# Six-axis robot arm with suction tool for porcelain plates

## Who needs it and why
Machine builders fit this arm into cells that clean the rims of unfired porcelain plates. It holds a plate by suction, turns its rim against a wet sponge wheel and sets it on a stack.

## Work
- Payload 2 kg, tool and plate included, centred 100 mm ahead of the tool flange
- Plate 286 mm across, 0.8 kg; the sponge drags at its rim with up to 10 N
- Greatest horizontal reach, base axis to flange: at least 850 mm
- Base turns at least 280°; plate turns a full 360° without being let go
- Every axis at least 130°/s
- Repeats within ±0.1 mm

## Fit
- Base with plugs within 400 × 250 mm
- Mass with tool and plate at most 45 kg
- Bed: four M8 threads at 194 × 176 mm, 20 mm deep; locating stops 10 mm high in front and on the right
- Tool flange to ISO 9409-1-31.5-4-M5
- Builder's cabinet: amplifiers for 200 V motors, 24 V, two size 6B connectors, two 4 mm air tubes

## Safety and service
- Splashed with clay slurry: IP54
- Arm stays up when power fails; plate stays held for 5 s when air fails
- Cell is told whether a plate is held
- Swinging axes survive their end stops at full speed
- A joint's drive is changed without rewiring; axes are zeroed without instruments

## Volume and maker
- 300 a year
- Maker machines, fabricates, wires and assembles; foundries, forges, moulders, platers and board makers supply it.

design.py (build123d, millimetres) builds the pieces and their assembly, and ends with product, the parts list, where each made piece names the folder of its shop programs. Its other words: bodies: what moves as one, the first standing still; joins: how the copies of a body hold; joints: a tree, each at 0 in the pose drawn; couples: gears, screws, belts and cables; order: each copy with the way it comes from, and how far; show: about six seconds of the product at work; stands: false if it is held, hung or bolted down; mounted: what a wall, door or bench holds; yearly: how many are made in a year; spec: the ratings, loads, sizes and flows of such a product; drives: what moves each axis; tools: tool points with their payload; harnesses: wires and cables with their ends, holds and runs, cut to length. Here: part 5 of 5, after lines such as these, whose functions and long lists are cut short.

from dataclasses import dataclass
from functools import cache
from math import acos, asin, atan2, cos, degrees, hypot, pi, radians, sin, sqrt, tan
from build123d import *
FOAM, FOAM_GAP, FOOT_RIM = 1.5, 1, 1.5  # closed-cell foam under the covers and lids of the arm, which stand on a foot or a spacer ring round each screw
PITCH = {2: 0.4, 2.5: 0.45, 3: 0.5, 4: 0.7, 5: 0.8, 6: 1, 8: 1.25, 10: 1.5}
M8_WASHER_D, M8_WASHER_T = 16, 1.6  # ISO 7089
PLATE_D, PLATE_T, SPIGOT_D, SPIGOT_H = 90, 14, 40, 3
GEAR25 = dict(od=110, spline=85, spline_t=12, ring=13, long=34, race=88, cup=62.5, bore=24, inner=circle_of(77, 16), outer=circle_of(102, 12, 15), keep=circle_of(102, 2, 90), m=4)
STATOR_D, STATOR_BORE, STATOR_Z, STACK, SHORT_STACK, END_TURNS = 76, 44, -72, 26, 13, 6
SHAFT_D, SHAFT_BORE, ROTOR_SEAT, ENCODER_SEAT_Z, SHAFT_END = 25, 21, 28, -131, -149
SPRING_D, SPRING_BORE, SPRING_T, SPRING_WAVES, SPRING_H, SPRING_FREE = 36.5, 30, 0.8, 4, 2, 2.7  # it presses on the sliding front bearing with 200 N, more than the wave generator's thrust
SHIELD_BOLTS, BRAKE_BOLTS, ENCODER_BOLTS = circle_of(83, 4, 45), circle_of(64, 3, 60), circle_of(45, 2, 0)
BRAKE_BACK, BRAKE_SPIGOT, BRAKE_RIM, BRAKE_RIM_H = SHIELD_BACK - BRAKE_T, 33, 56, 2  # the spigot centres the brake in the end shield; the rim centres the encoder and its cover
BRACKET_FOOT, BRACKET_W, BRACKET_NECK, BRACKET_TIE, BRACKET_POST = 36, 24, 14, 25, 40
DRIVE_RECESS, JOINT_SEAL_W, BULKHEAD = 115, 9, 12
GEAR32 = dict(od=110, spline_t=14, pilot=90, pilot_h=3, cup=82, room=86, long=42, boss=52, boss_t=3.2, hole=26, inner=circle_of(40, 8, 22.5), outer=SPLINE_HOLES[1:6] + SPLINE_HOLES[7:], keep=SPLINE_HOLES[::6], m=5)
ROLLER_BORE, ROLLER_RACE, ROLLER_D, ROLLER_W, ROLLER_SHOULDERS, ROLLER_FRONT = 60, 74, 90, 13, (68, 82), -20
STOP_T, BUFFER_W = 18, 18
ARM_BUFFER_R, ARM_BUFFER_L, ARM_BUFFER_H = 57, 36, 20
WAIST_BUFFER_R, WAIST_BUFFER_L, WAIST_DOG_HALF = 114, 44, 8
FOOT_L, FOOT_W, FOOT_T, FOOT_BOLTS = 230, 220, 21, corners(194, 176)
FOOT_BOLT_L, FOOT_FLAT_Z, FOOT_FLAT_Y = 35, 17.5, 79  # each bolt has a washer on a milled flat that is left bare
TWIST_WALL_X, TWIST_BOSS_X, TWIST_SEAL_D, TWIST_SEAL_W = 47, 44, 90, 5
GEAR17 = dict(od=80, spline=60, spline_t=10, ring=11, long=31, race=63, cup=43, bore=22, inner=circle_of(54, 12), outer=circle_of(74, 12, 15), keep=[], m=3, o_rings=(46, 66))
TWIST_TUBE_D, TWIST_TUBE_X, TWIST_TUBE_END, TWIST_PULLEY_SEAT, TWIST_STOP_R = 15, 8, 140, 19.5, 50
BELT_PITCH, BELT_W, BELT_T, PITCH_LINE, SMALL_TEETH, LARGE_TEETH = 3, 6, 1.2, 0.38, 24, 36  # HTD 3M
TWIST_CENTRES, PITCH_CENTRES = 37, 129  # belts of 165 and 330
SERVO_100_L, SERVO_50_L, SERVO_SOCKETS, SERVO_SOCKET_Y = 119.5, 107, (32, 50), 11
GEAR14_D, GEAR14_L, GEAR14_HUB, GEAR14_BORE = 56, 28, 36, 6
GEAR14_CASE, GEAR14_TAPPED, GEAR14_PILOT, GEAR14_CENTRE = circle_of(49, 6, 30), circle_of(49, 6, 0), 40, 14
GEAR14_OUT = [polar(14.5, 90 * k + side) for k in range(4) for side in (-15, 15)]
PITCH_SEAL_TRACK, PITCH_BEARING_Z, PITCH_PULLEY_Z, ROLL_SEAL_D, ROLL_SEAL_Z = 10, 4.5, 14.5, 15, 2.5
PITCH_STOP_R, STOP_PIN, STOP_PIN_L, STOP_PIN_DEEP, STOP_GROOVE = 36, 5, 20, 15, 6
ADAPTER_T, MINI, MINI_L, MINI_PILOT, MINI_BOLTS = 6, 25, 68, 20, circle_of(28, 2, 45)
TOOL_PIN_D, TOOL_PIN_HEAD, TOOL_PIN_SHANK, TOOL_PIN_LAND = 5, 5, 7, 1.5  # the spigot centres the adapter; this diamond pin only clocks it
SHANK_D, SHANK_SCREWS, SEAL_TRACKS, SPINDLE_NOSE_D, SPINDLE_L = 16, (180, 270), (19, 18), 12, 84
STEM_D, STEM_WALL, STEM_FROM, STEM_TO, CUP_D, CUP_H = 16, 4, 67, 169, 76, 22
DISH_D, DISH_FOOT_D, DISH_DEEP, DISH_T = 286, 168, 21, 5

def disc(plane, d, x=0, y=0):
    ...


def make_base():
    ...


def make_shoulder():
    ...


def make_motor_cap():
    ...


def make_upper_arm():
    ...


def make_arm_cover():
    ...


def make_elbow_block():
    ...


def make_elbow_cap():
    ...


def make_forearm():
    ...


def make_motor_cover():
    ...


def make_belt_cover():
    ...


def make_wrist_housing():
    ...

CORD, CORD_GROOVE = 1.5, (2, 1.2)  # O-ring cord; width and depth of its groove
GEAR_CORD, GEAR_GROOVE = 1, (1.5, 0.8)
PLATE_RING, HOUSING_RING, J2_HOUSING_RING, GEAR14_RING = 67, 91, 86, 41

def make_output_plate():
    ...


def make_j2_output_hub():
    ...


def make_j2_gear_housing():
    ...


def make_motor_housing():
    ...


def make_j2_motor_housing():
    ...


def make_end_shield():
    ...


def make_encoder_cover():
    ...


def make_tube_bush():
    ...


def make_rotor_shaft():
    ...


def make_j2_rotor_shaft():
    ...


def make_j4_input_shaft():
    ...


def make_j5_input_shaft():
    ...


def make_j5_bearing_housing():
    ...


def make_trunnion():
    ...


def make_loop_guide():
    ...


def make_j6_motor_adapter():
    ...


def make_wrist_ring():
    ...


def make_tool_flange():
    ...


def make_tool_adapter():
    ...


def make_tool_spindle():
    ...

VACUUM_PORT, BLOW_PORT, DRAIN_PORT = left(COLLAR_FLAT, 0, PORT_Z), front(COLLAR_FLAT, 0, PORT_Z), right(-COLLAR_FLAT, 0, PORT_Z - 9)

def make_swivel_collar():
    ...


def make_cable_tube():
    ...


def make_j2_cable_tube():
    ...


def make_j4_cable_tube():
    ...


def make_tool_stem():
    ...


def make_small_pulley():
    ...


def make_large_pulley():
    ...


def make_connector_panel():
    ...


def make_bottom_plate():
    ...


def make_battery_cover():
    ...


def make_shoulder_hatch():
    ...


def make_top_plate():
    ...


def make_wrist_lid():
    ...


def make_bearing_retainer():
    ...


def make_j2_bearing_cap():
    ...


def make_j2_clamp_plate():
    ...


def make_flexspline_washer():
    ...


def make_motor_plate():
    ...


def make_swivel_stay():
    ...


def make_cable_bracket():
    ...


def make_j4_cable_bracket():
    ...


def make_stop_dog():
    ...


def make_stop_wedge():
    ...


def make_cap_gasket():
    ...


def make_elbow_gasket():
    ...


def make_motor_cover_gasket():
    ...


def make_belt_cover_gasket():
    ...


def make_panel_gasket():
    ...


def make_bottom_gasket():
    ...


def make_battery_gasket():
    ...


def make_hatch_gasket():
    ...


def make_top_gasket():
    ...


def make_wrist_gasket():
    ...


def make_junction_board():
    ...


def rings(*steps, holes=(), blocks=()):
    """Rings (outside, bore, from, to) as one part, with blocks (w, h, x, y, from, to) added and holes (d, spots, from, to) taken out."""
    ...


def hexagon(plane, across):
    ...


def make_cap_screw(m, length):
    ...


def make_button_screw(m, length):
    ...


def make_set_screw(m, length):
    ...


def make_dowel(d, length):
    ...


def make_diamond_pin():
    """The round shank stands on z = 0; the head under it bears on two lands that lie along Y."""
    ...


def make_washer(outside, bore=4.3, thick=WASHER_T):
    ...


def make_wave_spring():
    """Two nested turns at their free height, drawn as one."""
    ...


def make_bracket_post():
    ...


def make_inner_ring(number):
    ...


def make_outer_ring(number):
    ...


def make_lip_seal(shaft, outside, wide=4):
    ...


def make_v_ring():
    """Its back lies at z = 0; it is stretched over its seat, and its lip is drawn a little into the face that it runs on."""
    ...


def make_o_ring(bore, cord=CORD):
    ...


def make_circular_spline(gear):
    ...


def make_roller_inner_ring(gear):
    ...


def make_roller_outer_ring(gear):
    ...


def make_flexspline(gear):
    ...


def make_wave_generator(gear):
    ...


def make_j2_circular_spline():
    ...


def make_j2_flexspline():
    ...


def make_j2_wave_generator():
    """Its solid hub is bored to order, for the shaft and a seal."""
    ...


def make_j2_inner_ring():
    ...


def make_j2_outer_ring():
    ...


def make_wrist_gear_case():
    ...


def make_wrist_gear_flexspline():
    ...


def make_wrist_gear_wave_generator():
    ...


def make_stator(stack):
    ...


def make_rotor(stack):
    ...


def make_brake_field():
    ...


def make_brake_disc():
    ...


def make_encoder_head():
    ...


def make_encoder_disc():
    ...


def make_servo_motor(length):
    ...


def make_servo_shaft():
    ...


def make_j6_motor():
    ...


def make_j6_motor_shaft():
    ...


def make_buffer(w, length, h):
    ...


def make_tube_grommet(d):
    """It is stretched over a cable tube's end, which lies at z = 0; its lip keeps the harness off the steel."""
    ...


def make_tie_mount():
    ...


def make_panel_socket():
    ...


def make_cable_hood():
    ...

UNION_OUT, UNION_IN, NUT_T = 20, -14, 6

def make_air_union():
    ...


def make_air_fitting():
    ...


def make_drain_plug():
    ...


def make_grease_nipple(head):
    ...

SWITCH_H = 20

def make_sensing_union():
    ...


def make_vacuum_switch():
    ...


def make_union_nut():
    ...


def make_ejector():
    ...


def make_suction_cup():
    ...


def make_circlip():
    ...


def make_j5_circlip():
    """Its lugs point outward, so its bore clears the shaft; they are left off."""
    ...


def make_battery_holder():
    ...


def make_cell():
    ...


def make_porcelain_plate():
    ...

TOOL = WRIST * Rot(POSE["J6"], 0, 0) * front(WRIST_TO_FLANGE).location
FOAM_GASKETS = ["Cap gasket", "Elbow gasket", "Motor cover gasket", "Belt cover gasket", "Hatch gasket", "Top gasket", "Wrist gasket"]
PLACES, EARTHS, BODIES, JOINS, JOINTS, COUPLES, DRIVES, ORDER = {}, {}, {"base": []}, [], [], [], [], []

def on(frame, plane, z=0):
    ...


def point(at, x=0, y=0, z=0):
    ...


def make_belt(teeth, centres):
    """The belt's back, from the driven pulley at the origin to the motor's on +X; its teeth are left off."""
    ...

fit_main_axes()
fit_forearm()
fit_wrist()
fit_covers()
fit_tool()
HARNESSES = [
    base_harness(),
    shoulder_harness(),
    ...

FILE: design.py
# ---------------------------------------------------------------- Pieces

GREY = "#bfc2cb paint"


def made(material, finish, *names):
    return {name: {"folder": name.lower().replace(" ", "_"), "material": material, "finish": finish} for name in names}


def bought(name, material, finish, grams, **more):
    return {"bought": name, "material": material, "finish": finish, "grams": grams, **more}


def tapped(m, spots, start, end):
    return [{"male": False, "d": m, "pitch": PITCH[m], "from": [x, y, start], "to": [x, y, end]} for x, y in spots]


def stud(m, length, pitch=None):
    return [{"male": True, "d": m, "pitch": pitch or PITCH[m], "from": [0, 0, 0], "to": [0, 0, -length]}]


def hat_gear(kind, size, gear, ratio, grams):
    name = f"strain wave reducer, {kind}, size {size}, {ratio}:1, with crossed roller bearing"
    parts = {f"{part} {size}": bought(name, "steel", "steel", g) for part, g in zip(("Circular spline", "Cross roller inner ring", "Cross roller outer ring", "Flexspline", "Wave generator"), grams)}
    parts[f"Circular spline {size}"]["threads"] = tapped(gear["m"], gear["inner"], 0, 1 - gear["spline_t"])
    return parts


CUP_SET = "strain wave reducer, cup-type component set without bearing, size 32, 120:1, 137 Nm rated and 353 peak"
CROSS_ROLLER = f"crossed roller bearing {ROLLER_BORE} x {ROLLER_D} x {ROLLER_W}, sealed on both sides, preloaded"
FRAMELESS = "frameless servo motor 76 x 26, 200 V 400 W, 1.27 Nm, 2.6 A"
FRAMELESS_SHORT = "frameless servo motor 76 x 13, 200 V 200 W, 0.64 Nm, 1.4 A"
BRAKE = "spring-applied brake 71 x 16, 24 V 7 W, 2.5 Nm"
ENCODER = "hollow absolute encoder 52 x 12, 17 bit multi-turn, RS-485, 5 V 0.1 A"
GEAR14 = "strain wave reducer, cup type, size 14, 100:1, with crossed roller bearing and seal, greased for life"
SERVO_100 = "AC servo motor 40 square, 200 V 100 W, 0.32 Nm, with brake and absolute encoder"
SERVO_50 = "AC servo motor 40 square, 200 V 50 W, 0.16 Nm, with brake and absolute encoder"
SERVO_30 = "AC servo motor 25 square, 200 V 30 W, 0.095 Nm, with absolute encoder"
CONNECTOR = "heavy-duty connector size 6B, 24 poles and earth, 250 V 10 A, with locking clip"
STANDARDS = {"Cap screw": "ISO4762", "Button screw": "ISO7380", "Set screw": "ISO4026", "Dowel": "ISO2338"}

PIECES = {
    **made("aluminium A356", GREY, "Base", "Shoulder", "Upper arm", "Elbow block", "Forearm", "Wrist housing", "Arm cover"),  # the foundry delivers them in temper T6
    **made("PC-ABS V0", GREY.replace("paint", "plastic"), "Motor cap", "Elbow cap", "Motor cover", "Belt cover"),
    **made("aluminium 7075-T6", "aluminium", "Output plate", "Small pulley", "Large pulley", "Tool adapter", "Trunnion"),
    **made("aluminium 6061-T6", "black anodised aluminium", "Motor housing", "J2 motor housing", "End shield", "Encoder cover"),
    **made("acetal (POM)", "white plastic", "Tube bush", "Loop guide"),
    **made("aluminium 6061-T6", "aluminium", "J5 bearing housing", "J6 motor adapter", "Swivel collar", "Tool stem"),
    **made("aluminium 6061-T6", GREY, "Wrist ring"),
    **made("steel C45", "blackened steel", "J5 input shaft", "J2 gear housing", "J2 bearing cap", "J2 clamp plate", "Flexspline washer"),
    **made("steel C45", "nickel", "J2 output hub"),
    **made("alloy steel 42CrMo4", "blackened steel", "Rotor shaft", "J2 rotor shaft", "J4 input shaft"),
    **made("stainless steel 303", "stainless steel", "Tool flange", "Tool spindle"),
    **made("stainless steel 304", "stainless steel", "Cable tube", "J2 cable tube", "J4 cable tube"),
    **made("aluminium 5052-H32", "aluminium", "Swivel stay"),
    **made("steel DC01", "zinc steel", "Bottom plate"),
    **made("steel DC01", GREY, "Battery cover"),
    **made("mild steel S235", "zinc steel", "Motor plate", "Bearing retainer", "Connector panel", "Cable bracket", "J4 cable bracket", "Stop dog", "Stop wedge"),
    **made("aluminium 5052-H32", GREY, "Shoulder hatch", "Top plate", "Wrist lid"),
    **made("rubber NBR", "#a9acb4 rubber", *(name for name in PLACES if name.endswith("gasket") and name not in FOAM_GASKETS)),
    **made("foam", "#a9acb4 rubber", *FOAM_GASKETS),
    **made("FR4", "green plastic", "Junction board"),
    **{name: {"bought": name.replace(kind, norm)} for name in PLACES for kind, norm in STANDARDS.items() if name.startswith(kind)},
    **{f"Bearing {number} {ring} ring": {"bought": f"BEARING {number}"} for number in (6805, 6804) for ring in ("inner", "outer")},
    **{f"Bearing 688-2RS {ring} ring": bought("sealed ball bearing 688-2RS", "bearing steel 100Cr6", "steel", grams) for ring, grams in (("inner", 1.3), ("outer", 2.7))},
    **{f"Bearing S{number}-2RS {ring} ring": bought(f"sealed stainless ball bearing S{number}-2RS", "stainless steel 420", "stainless steel", grams) for number in (6805, 6804, 6903) for ring, grams in (("inner", 7), ("outer", 12))},
    **hat_gear("high-torque hat type", 25, GEAR25, 120, (230, 380, 440, 100, 170)),
    **hat_gear("hat type", 17, GEAR17, 80, (100, 180, 230, 60, 70)),
    **{f"{part} 32": bought(CUP_SET, "steel", "steel", grams) for part, grams in (("Circular spline", 440), ("Flexspline", 100), ("Wave generator", 350))},
    **{f"Cross roller {ring} ring 32": bought(CROSS_ROLLER, "bearing steel 100Cr6", "steel", grams) for ring, grams in (("inner", 130), ("outer", 170))},
    "Wave spring": bought(f"nested wave spring for a 37 bore, {SPRING_FREE} free, 200 N at {SPRING_H}", "spring steel", "steel", 2, flexible=True),
    "Gear case 14": bought(GEAR14, "steel", "steel", 230, threads=tapped(3, GEAR14_TAPPED, -GEAR14_L, 7 - GEAR14_L)),
    "Flexspline 14": bought(GEAR14, "steel", "steel", 90, threads=tapped(3, GEAR14_OUT, 0, -7)),
    "Wave generator 14": bought(GEAR14, "steel", "steel", 35),
    "Stator": bought(FRAMELESS, "steel", "copper", 560),
    "Rotor": bought(FRAMELESS, "steel", "steel", 160),
    "J3 stator": bought(FRAMELESS_SHORT, "steel", "copper", 340),
    "J3 rotor": bought(FRAMELESS_SHORT, "steel", "steel", 80),
    "Brake field": bought(BRAKE, "steel", "blackened steel", 300, threads=tapped(3, ENCODER_BOLTS, BRAKE_BACK, BRAKE_BACK + 6)),
    "Brake disc": bought(BRAKE, "steel", "steel", 30),
    "Encoder head": bought(ENCODER, "PBT-GF30", "black plastic", 30),
    "Encoder disc": bought(ENCODER, "aluminium", "aluminium", 10),
    "J4 motor": bought(SERVO_100, "aluminium", "black paint", 720),
    "J4 motor shaft": bought(SERVO_100, "steel", "steel", 17),
    "J5 motor": bought(SERVO_50, "aluminium", "black paint", 520),
    "J5 motor shaft": bought(SERVO_50, "steel", "steel", 17),
    "J6 motor": bought(SERVO_30, "aluminium", "black paint", 145, threads=tapped(2.5, MINI_BOLTS, 0, -6)),
    "J6 motor shaft": bought(SERVO_30, "steel", "steel", 7),
    "J4 belt": bought("timing belt HTD 165-3M-6", "rubber CR", "black rubber", 3),
    "J5 belt": bought("timing belt HTD 330-3M-6", "rubber CR", "black rubber", 5),
    "Motor seal": bought("radial shaft seal 25x32x4", "rubber NBR", "black rubber", 2),
    "Output seal": bought("radial shaft seal 24x32x4", "rubber NBR", "black rubber", 2),
    "Joint seal": bought("radial shaft seal 90x115x9", "rubber NBR", "black rubber", 45),
    "J4 seal": bought("radial shaft seal 80x90x5", "rubber NBR", "black rubber", 12),
    "J4 input seal": bought("radial shaft seal 20x28x4", "rubber NBR", "black rubber", 2),
    "J5 input seal": bought("radial shaft seal 10x16x4", "rubber NBR", "black rubber", 1),
    "J6 input seal": bought("radial shaft seal 6x15x4", "rubber NBR", "black rubber", 1),
    "J5 seal": bought("V-ring seal VA-38", "rubber NBR", "black rubber", 3),
    "Rear swivel seal": bought("radial shaft seal 19x27x4", "rubber NBR", "black rubber", 2),
    "Front swivel seal": bought("radial shaft seal 18x26x4", "rubber NBR", "black rubber", 2),
    **{f"{face} O-ring": {"bought": f"ORING {bore}x{GEAR_CORD}"} for face, bore in zip(("Spline", "Flexspline"), GEAR17["o_rings"])},
    "Housing O-ring": {"bought": f"ORING {HOUSING_RING}x{CORD}"},
    "J2 housing O-ring": {"bought": f"ORING {J2_HOUSING_RING}x{CORD}"},
    "J2 spline O-ring": {"bought": f"ORING {GEAR32['pilot']}x{GEAR_CORD}"},
    "Wrist gear O-ring": {"bought": f"ORING {GEAR14_RING}x{GEAR_CORD}"},
    "Plate O-ring": {"bought": f"ORING {PLATE_RING}x{CORD}"},
    "J4 tube grommet": bought("end grommet for 15 mm tube", "rubber CR", "black rubber", 1),
    "Waist buffer": bought("urethane buffer block 44 x 18 x 18, 90 Shore A", "TPU", "black rubber", 17),
    "Arm buffer": bought("urethane buffer block 18 x 36 x 20, 95 Shore A", "TPU", "black rubber", 15),
    "Wrist stop pin": bought("hardened dowel pin ISO 8734 5x20", "bearing steel 100Cr6", "steel", 3),
    "Diamond pin": bought(f"diamond locating pin, hardened, head {TOOL_PIN_D} g6 x {TOOL_PIN_HEAD}, shank {TOOL_PIN_D} m6 x {TOOL_PIN_SHANK}", "stainless steel 420", "stainless steel", 1.6),
    "Toothed washer": bought("serrated lock washer DIN 6798 4.3", "spring steel", "zinc steel", 0.2),
    "Washer": {"bought": "ISO7089 M4"},
    "Washer M8": {"bought": "ISO7089 M8"},
    **{f"Spacer ring M{m}": bought(f"shim washer DIN 988 {m}x{2 * m}x{FOAM_GAP}", "stainless steel 304", "stainless steel", grams) for m, grams in ((3, 0.2), (4, 0.3))},
    "Bracket post": bought(f"hexagon standoff M3x{BRACKET_POST}, male and female", "steel", "zinc steel", 8, threads=stud(3, 8) + tapped(3, [(0, 0)], BRACKET_POST, BRACKET_POST - 7)),
    "Earth screw": {"bought": "ISO4762 M4x6"},
    "Foot bolt": {"bought": f"ISO4762 M8x{FOOT_BOLT_L}"},
    "Standoff": {"bought": "STANDOFF M3x8"},
    "Tie mount": bought("cable tie mount 15 x 9.5 for an M3 screw", "PA6", "white plastic", 1),
    "Panel socket": bought(CONNECTOR, "aluminium", "grey paint", 110),
    "Cable hood": bought(CONNECTOR, "aluminium", "grey paint", 150),
    "Battery holder": bought("battery holder with clips for 2 AA cells, with a lead from each and one in common", "PP", "black plastic", 12),
    "Lithium cell": bought("lithium cell ER14505 (AA) 3.6 V", "steel", "#5a3d8a plastic", 18),
    "Air union": bought("bulkhead push-in reducing union for 4 and 3 mm tube, M12x1", "brass", "nickel", 24, threads=stud(12, -UNION_IN, 1)),
    "Union nut": {"bought": "ISO4035 M12x1"},
    "Air fitting": bought("push-in fitting for 4 mm tube, M6", "brass", "nickel", 9, threads=stud(6, 6)),
    "Drain plug": bought("hexagon blanking plug M6 with seal", "brass", "nickel", 12, threads=stud(6, 6)),
    "Grease nipple": bought("funnel grease nipple DIN 3405 M6", "steel", "zinc steel", 2, threads=stud(6, 6)),
    "J4 grease nipple": bought("flush grease nipple M6 with a round head", "brass", "brass", 5, threads=stud(6, 6)),
    "Sensing union": bought("bulkhead push-in connector for 4 mm tube, M12x1, with M6 port", "brass", "nickel", 24, threads=stud(12, -UNION_IN, 1) + tapped(6, [(0, 0)], UNION_IN, UNION_IN + 7)),
    "Vacuum switch": bought("in-line vacuum sensor, -1 to 6 bar, M6, 24 V 0.03 A, two switching outputs", "PBT-GF30", "black plastic", 12, threads=stud(6, 6) + tapped(6, [(0, 0)], SWITCH_H, SWITCH_H - 7)),
    "Non-return valve": bought("push-in non-return valve for 3 mm tube, M6, opens at 1 bar", "brass", "nickel", 10, threads=stud(6, 6)),
    "Ejector": bought("vacuum ejector, 0.7 nozzle, M6 vacuum port with non-return valve, inlet for 4 mm tube", "aluminium", "aluminium", 55, threads=stud(6, 6)),
    "Suction cup": bought("flat suction cup 76 with M10 stud", "rubber NBR", "#4a4f6a rubber", 45, threads=stud(10, 12)),
    "Circlip": bought("circlip DIN 471 17x1", "spring steel", "blackened steel", 1),
    "J5 circlip": bought("internal circlip with inverted lugs, JV 16x1", "spring steel", "blackened steel", 0.6),
    "Porcelain plate": bought(f"porcelain plate {DISH_D}, the workpiece", "porcelain", "#ece8ee plastic", 800, prop=True),
}

if __name__ == "__main__":
    def copies(name, piece):
        return [at * piece for at in PLACES[name]]

    assembly = Compound(children=[
        *copies("Base", make_base()),  # Base
        *copies("Toothed washer", make_washer(8)),  # Toothed washer
        *copies("Motor housing", make_motor_housing()),  # Motor housing
        *copies("Stator", make_stator(STACK)),  # Stator
        *copies("Rotor shaft", make_rotor_shaft()),  # Rotor shaft
        *copies("Rotor", make_rotor(STACK)),  # Rotor
        *copies("End shield", make_end_shield()),  # End shield
        *copies("Bearing retainer", make_bearing_retainer()),  # Bearing retainer
        *copies("Wave spring", make_wave_spring()),  # Wave spring
        *copies("Brake field", make_brake_field()),  # Brake field
        *copies("Brake disc", make_brake_disc()),  # Brake disc
        *copies("Encoder head", make_encoder_head()),  # Encoder head
        *copies("Encoder disc", make_encoder_disc()),  # Encoder disc
        *copies("Encoder cover", make_encoder_cover()),  # Encoder cover
        *copies("Tube bush", make_tube_bush()),  # Tube bush
        *copies("Motor seal", make_lip_seal(SHAFT_D, 32)),  # Motor seal
        *copies("Housing O-ring", make_o_ring(HOUSING_RING)),  # Housing O-ring
        *copies("Wave generator 25", make_wave_generator(GEAR25)),  # Wave generator 25
        *copies("Flexspline 25", make_flexspline(GEAR25)),  # Flexspline 25
        *copies("Cross roller outer ring 25", make_roller_outer_ring(GEAR25)),  # Cross roller outer ring 25
        *copies("Circular spline 25", make_circular_spline(GEAR25)),  # Circular spline 25
        *copies("Cross roller inner ring 25", make_roller_inner_ring(GEAR25)),  # Cross roller inner ring 25
        *copies("Output plate", make_output_plate()),  # Output plate
        *copies("Output seal", make_lip_seal(GEAR25["bore"], 32)),  # Output seal
        *copies("Cable tube", make_cable_tube()),  # Cable tube
        *copies("Plate O-ring", make_o_ring(PLATE_RING)),  # Plate O-ring
        *copies("Grease nipple", make_grease_nipple(hexagon(Plane.XY, 7))),  # Grease nipple
        *copies("Joint seal", make_lip_seal(PLATE_D, DRIVE_RECESS, JOINT_SEAL_W)),  # Joint seal
        *copies("Stop wedge", make_stop_wedge()),  # Stop wedge
        *copies("Waist buffer", make_buffer(WAIST_BUFFER_L, BUFFER_W, STOP_T)),  # Waist buffer
        *copies("Shoulder", make_shoulder()),  # Shoulder
        *copies("J2 rotor shaft", make_j2_rotor_shaft()),  # J2 rotor shaft
        *copies("Wave generator 32", make_j2_wave_generator()),  # Wave generator 32
        *copies("Circular spline 32", make_j2_circular_spline()),  # Circular spline 32
        *copies("Cross roller outer ring 32", make_j2_outer_ring()),  # Cross roller outer ring 32
        *copies("Flexspline 32", make_j2_flexspline()),  # Flexspline 32
        *copies("Cross roller inner ring 32", make_j2_inner_ring()),  # Cross roller inner ring 32
        *copies("J2 cable tube", make_j2_cable_tube()),  # J2 cable tube
        *copies("J2 motor housing", make_j2_motor_housing()),  # J2 motor housing
        *copies("J2 output hub", make_j2_output_hub()),  # J2 output hub
        *copies("J2 gear housing", make_j2_gear_housing()),  # J2 gear housing
        *copies("J2 bearing cap", make_j2_bearing_cap()),  # J2 bearing cap
        *copies("J2 clamp plate", make_j2_clamp_plate()),  # J2 clamp plate
        *copies("Flexspline washer", make_flexspline_washer()),  # Flexspline washer
        *copies("J2 housing O-ring", make_o_ring(J2_HOUSING_RING)),  # J2 housing O-ring
        *copies("J2 spline O-ring", make_o_ring(GEAR32["pilot"], GEAR_CORD)),  # J2 spline O-ring
        *copies("Cable bracket", make_cable_bracket()),  # Cable bracket
        *copies("Bracket post", make_bracket_post()),  # Bracket post
        *copies("Stop dog", make_stop_dog()),  # Stop dog
        *copies("Arm buffer", make_buffer(BUFFER_W, ARM_BUFFER_L, ARM_BUFFER_H)),  # Arm buffer
        *copies("Upper arm", make_upper_arm()),  # Upper arm
        *copies("Elbow block", make_elbow_block()),  # Elbow block
        *copies("J3 stator", make_stator(SHORT_STACK)),  # J3 stator
        *copies("J3 rotor", make_rotor(SHORT_STACK)),  # J3 rotor
        *copies("J4 grease nipple", make_grease_nipple(disc(Plane.XY, 13))),  # J4 grease nipple
        *copies("Wrist stop pin", make_dowel(STOP_PIN, STOP_PIN_L)),  # Wrist stop pin
        *copies("Diamond pin", make_diamond_pin()),  # Diamond pin
        *copies("J4 seal", make_lip_seal(GEAR17["od"], TWIST_SEAL_D, TWIST_SEAL_W)),  # J4 seal
        *copies("J4 input seal", make_lip_seal(20, 28)),  # J4 input seal
        *copies("Spline O-ring", make_o_ring(GEAR17["o_rings"][0], GEAR_CORD)),  # Spline O-ring
        *copies("Flexspline O-ring", make_o_ring(GEAR17["o_rings"][1], GEAR_CORD)),  # Flexspline O-ring
        *copies("Forearm", make_forearm()),  # Forearm
        *copies("J4 cable tube", make_j4_cable_tube()),  # J4 cable tube
        *copies("J4 input shaft", make_j4_input_shaft()),  # J4 input shaft
        *copies("Wave generator 17", make_wave_generator(GEAR17)),  # Wave generator 17
        *copies("Flexspline 17", make_flexspline(GEAR17)),  # Flexspline 17
        *copies("Cross roller outer ring 17", make_roller_outer_ring(GEAR17)),  # Cross roller outer ring 17
        *copies("Circular spline 17", make_circular_spline(GEAR17)),  # Circular spline 17
        *copies("Cross roller inner ring 17", make_roller_inner_ring(GEAR17)),  # Cross roller inner ring 17
        *copies("Large pulley", make_large_pulley()),  # Large pulley
        *copies("J4 tube grommet", make_tube_grommet(TWIST_TUBE_D)),  # J4 tube grommet
        *copies("J4 motor", make_servo_motor(SERVO_100_L)),  # J4 motor
        *copies("J4 motor shaft", make_servo_shaft()),  # J4 motor shaft
        *copies("Motor plate", make_motor_plate()),  # Motor plate
        *copies("Small pulley", make_small_pulley()),  # Small pulley
        *copies("Washer", make_washer(9)),  # Washer
        *copies("Washer M8", make_washer(M8_WASHER_D, 8.4, M8_WASHER_T)),  # Washer M8
        *copies("Spacer ring M3", make_washer(6, 3.1, FOAM_GAP)),  # Spacer ring M3
        *copies("Spacer ring M4", make_washer(8, 4.1, FOAM_GAP)),  # Spacer ring M4
        *copies("J4 belt", make_belt(LARGE_TEETH, TWIST_CENTRES)),  # J4 belt
        *copies("J4 cable bracket", make_j4_cable_bracket()),  # J4 cable bracket
        *copies("Wrist housing", make_wrist_housing()),  # Wrist housing
        *copies("Swivel stay", make_swivel_stay()),  # Swivel stay
        *copies("J5 bearing housing", make_j5_bearing_housing()),  # J5 bearing housing
        *copies("J5 input shaft", make_j5_input_shaft()),  # J5 input shaft
        *copies("Wave generator 14", make_wrist_gear_wave_generator()),  # Wave generator 14
        *copies("Flexspline 14", make_wrist_gear_flexspline()),  # Flexspline 14
        *copies("Gear case 14", make_wrist_gear_case()),  # Gear case 14
        *copies("Trunnion", make_trunnion()),  # Trunnion
        *copies("J5 seal", make_v_ring()),  # J5 seal
        *copies("Loop guide", make_loop_guide()),  # Loop guide
        *copies("J5 input seal", make_lip_seal(PITCH_SEAL_TRACK, 16)),  # J5 input seal
        *copies("J6 input seal", make_lip_seal(GEAR14_BORE, ROLL_SEAL_D)),  # J6 input seal
        *copies("Wrist gear O-ring", make_o_ring(GEAR14_RING, GEAR_CORD)),  # Wrist gear O-ring
        *copies("J5 motor", make_servo_motor(SERVO_50_L)),  # J5 motor
        *copies("J5 motor shaft", make_servo_shaft()),  # J5 motor shaft
        *copies("J5 belt", make_belt(SMALL_TEETH, PITCH_CENTRES)),  # J5 belt
        *copies("J6 motor", make_j6_motor()),  # J6 motor
        *copies("J6 motor shaft", make_j6_motor_shaft()),  # J6 motor shaft
        *copies("J6 motor adapter", make_j6_motor_adapter()),  # J6 motor adapter
        *copies("Wrist ring", make_wrist_ring()),  # Wrist ring
        *copies("Tool flange", make_tool_flange()),  # Tool flange
        *copies("Tie mount", make_tie_mount()),  # Tie mount
        *copies("Panel gasket", make_panel_gasket()),  # Panel gasket
        *copies("Connector panel", make_connector_panel()),  # Connector panel
        *copies("Panel socket", make_panel_socket()),  # Panel socket
        *copies("Air union", make_air_union()),  # Air union
        *copies("Union nut", make_union_nut()),  # Union nut
        *copies("Battery gasket", make_battery_gasket()),  # Battery gasket
        *copies("Battery cover", make_battery_cover()),  # Battery cover
        *copies("Battery holder", make_battery_holder()),  # Battery holder
        *copies("Lithium cell", make_cell()),  # Lithium cell
        *copies("Bottom gasket", make_bottom_gasket()),  # Bottom gasket
        *copies("Bottom plate", make_bottom_plate()),  # Bottom plate
        *copies("Standoff", rings((4.2, 3, 0, 8))),  # Standoff
        *copies("Junction board", make_junction_board()),  # Junction board
        *copies("Hatch gasket", make_hatch_gasket()),  # Hatch gasket
        *copies("Shoulder hatch", make_shoulder_hatch()),  # Shoulder hatch
        *copies("Cap gasket", make_cap_gasket()),  # Cap gasket
        *copies("Motor cap", make_motor_cap()),  # Motor cap
        *copies("Arm cover", make_arm_cover()),  # Arm cover
        *copies("Elbow gasket", make_elbow_gasket()),  # Elbow gasket
        *copies("Elbow cap", make_elbow_cap()),  # Elbow cap
        *copies("Motor cover gasket", make_motor_cover_gasket()),  # Motor cover gasket
        *copies("Motor cover", make_motor_cover()),  # Motor cover
        *copies("Belt cover gasket", make_belt_cover_gasket()),  # Belt cover gasket
        *copies("Belt cover", make_belt_cover()),  # Belt cover
        *copies("Wrist gasket", make_wrist_gasket()),  # Wrist gasket
        *copies("Wrist lid", make_wrist_lid()),  # Wrist lid
        *copies("Top gasket", make_top_gasket()),  # Top gasket
        *copies("Top plate", make_top_plate()),  # Top plate
        *copies("Sensing union", make_sensing_union()),  # Sensing union
        *copies("Vacuum switch", make_vacuum_switch()),  # Vacuum switch
        *copies("Non-return valve", make_air_fitting()),  # Non-return valve
        *copies("Cable hood", make_cable_hood()),  # Cable hood
        *copies("Tool adapter", make_tool_adapter()),  # Tool adapter
        *copies("Tool spindle", make_tool_spindle()),  # Tool spindle
        *copies("Swivel collar", make_swivel_collar()),  # Swivel collar

        *copies("Rear swivel seal", make_lip_seal(SEAL_TRACKS[0], SEAL_TRACKS[0] + 8)),  # Rear swivel seal
        *copies("Front swivel seal", make_lip_seal(SEAL_TRACKS[1], SEAL_TRACKS[1] + 8)),  # Front swivel seal
        *copies("Ejector", make_ejector()),  # Ejector
        *copies("Air fitting", make_air_fitting()),  # Air fitting
        *copies("Drain plug", make_drain_plug()),  # Drain plug
        *copies("Circlip", make_circlip()),  # Circlip
        *copies("J5 circlip", make_j5_circlip()),  # J5 circlip
        *copies("Tool stem", make_tool_stem()),  # Tool stem
        *copies("Suction cup", make_suction_cup()),  # Suction cup
        *copies("Porcelain plate", make_porcelain_plate()),  # Porcelain plate
        *copies("Bearing 6804 inner ring", make_inner_ring(6804)),  # Bearing 6804 inner ring
        *copies("Bearing 6804 outer ring", make_outer_ring(6804)),  # Bearing 6804 outer ring
        *copies("Bearing 6805 inner ring", make_inner_ring(6805)),  # Bearing 6805 inner ring
        *copies("Bearing 6805 outer ring", make_outer_ring(6805)),  # Bearing 6805 outer ring
        *copies("Bearing 688-2RS inner ring", make_inner_ring(688)),  # Bearing 688-2RS inner ring
        *copies("Bearing 688-2RS outer ring", make_outer_ring(688)),  # Bearing 688-2RS outer ring
        *copies("Bearing S6804-2RS inner ring", make_inner_ring(6804)),  # Bearing S6804-2RS inner ring
        *copies("Bearing S6804-2RS outer ring", make_outer_ring(6804)),  # Bearing S6804-2RS outer ring
        *copies("Bearing S6805-2RS inner ring", make_inner_ring(6805)),  # Bearing S6805-2RS inner ring
        *copies("Bearing S6805-2RS outer ring", make_outer_ring(6805)),  # Bearing S6805-2RS outer ring
        *copies("Bearing S6903-2RS inner ring", make_inner_ring(6903)),  # Bearing S6903-2RS inner ring
        *copies("Bearing S6903-2RS outer ring", make_outer_ring(6903)),  # Bearing S6903-2RS outer ring
        *copies("Button screw M3x10", make_button_screw(3, 10)),  # Button screw M3x10
        *copies("Button screw M3x5", make_button_screw(3, 5)),  # Button screw M3x5
        *copies("Button screw M3x6", make_button_screw(3, 6)),  # Button screw M3x6
        *copies("Button screw M3x8", make_button_screw(3, 8)),  # Button screw M3x8
        *copies("Button screw M4x10", make_button_screw(4, 10)),  # Button screw M4x10
        *copies("Button screw M4x8", make_button_screw(4, 8)),  # Button screw M4x8
        *copies("Cap screw M2.5x8", make_cap_screw(2.5, 8)),  # Cap screw M2.5x8
        *copies("Cap screw M3x10", make_cap_screw(3, 10)),  # Cap screw M3x10
        *copies("Cap screw M3x12", make_cap_screw(3, 12)),  # Cap screw M3x12
        *copies("Cap screw M3x14", make_cap_screw(3, 14)),  # Cap screw M3x14
        *copies("Cap screw M3x16", make_cap_screw(3, 16)),  # Cap screw M3x16
        *copies("Cap screw M3x25", make_cap_screw(3, 25)),  # Cap screw M3x25
        *copies("Cap screw M3x30", make_cap_screw(3, 30)),  # Cap screw M3x30
        *copies("Cap screw M3x40", make_cap_screw(3, 40)),  # Cap screw M3x40
        *copies("Cap screw M3x8", make_cap_screw(3, 8)),  # Cap screw M3x8
        *copies("Cap screw M4x10", make_cap_screw(4, 10)),  # Cap screw M4x10
        *copies("Cap screw M4x12", make_cap_screw(4, 12)),  # Cap screw M4x12
        *copies("Cap screw M4x16", make_cap_screw(4, 16)),  # Cap screw M4x16
        *copies("Cap screw M4x30", make_cap_screw(4, 30)),  # Cap screw M4x30
        *copies("Cap screw M4x40", make_cap_screw(4, 40)),  # Cap screw M4x40
        *copies("Cap screw M4x8", make_cap_screw(4, 8)),  # Cap screw M4x8
        *copies("Cap screw M5x12", make_cap_screw(5, 12)),  # Cap screw M5x12
        *copies("Cap screw M5x14", make_cap_screw(5, 14)),  # Cap screw M5x14
        *copies("Cap screw M5x30", make_cap_screw(5, 30)),  # Cap screw M5x30
        *copies("Cap screw M5x70", make_cap_screw(5, 70)),  # Cap screw M5x70
        *copies("Cap screw M5x80", make_cap_screw(5, 80)),  # Cap screw M5x80
        *copies("Cap screw M6x25", make_cap_screw(6, 25)),  # Cap screw M6x25
        *copies("Cap screw M8x20", make_cap_screw(8, 20)),  # Cap screw M8x20
        *copies("Cap screw M8x25", make_cap_screw(8, 25)),  # Cap screw M8x25
        *copies("Foot bolt", make_cap_screw(8, FOOT_BOLT_L)),  # Foot bolt
        *copies("Dowel 5x12", make_dowel(5, 12)),  # Dowel 5x12
        *copies("Dowel 6x12", make_dowel(6, 12)),  # Dowel 6x12
        *copies("Dowel 6x20", make_dowel(6, 20)),  # Dowel 6x20
        *copies("Dowel 6x32", make_dowel(6, 32)),  # Dowel 6x32
        *copies("Dowel 8x24", make_dowel(8, 24)),  # Dowel 8x24
        *copies("Earth screw", make_cap_screw(4, 6)),  # Earth screw
        *copies("Set screw M3x5", make_set_screw(3, 5)),  # Set screw M3x5
        *copies("Set screw M6x6", make_set_screw(6, 6)),  # Set screw M6x6
        *copies("Set screw M6x16", make_set_screw(6, 16)),  # Set screw M6x16
    ])

product = {
    "name": "Six-axis industrial robot arm with a suction tool",
    "yearly": 300,
    "pieces": PIECES,
    "bodies": BODIES,
    "joins": JOINS,
    "joints": JOINTS,
    "couples": COUPLES,
    "drives": DRIVES,
    "tools": [{"on": "Tool flange-1", "at": point(TOOL), "payload_kg": 2}],  # the rating includes the tool and the plate
    "harnesses": HARNESSES,
    "order": ORDER,
    "stands": False,
    "mounted": ["Base-1", *(f"Foot bolt-{n + 1}" for n in range(len(FOOT_BOLTS)))],
    "show": [{"move": {"J6": -180}, "seconds": 0.8},
             {"move": {"J6": 180}, "seconds": 1.6},
             {"move": {"J1": -35, "J2": -25, "J3": -45, "J4": 60, "J5": 40, "J6": 0}, "seconds": 1.1},
             {"move": {"J1": -80, "J2": 5, "J3": -35, "J4": 0, "J5": 141, "J6": -90}, "seconds": 1},
             {"move": {"J1": 25, "J2": -20, "J3": -50, "J4": -45, "J5": 50, "J6": -150}, "seconds": 1.2},
             {"move": {"J1": 0, "J2": 0, "J3": 0, "J4": 0, "J5": 0, "J6": 0}, "seconds": 1}],
    "spec": {"grams": 37500,  # an estimate: about 36 kg of arm, and 1.5 kg of tool and plate
             "mates": [["Tool flange-1", "PCD 31.5"]],
             "flows": [{"of": "air", "bar": 1, "in": point(on(TOOL, BLOW_PORT), z=UNION_OUT - 4), "out": point(TOOL, z=STEM_TO + CUP_H - 5), "bore": 1.5}]},
}
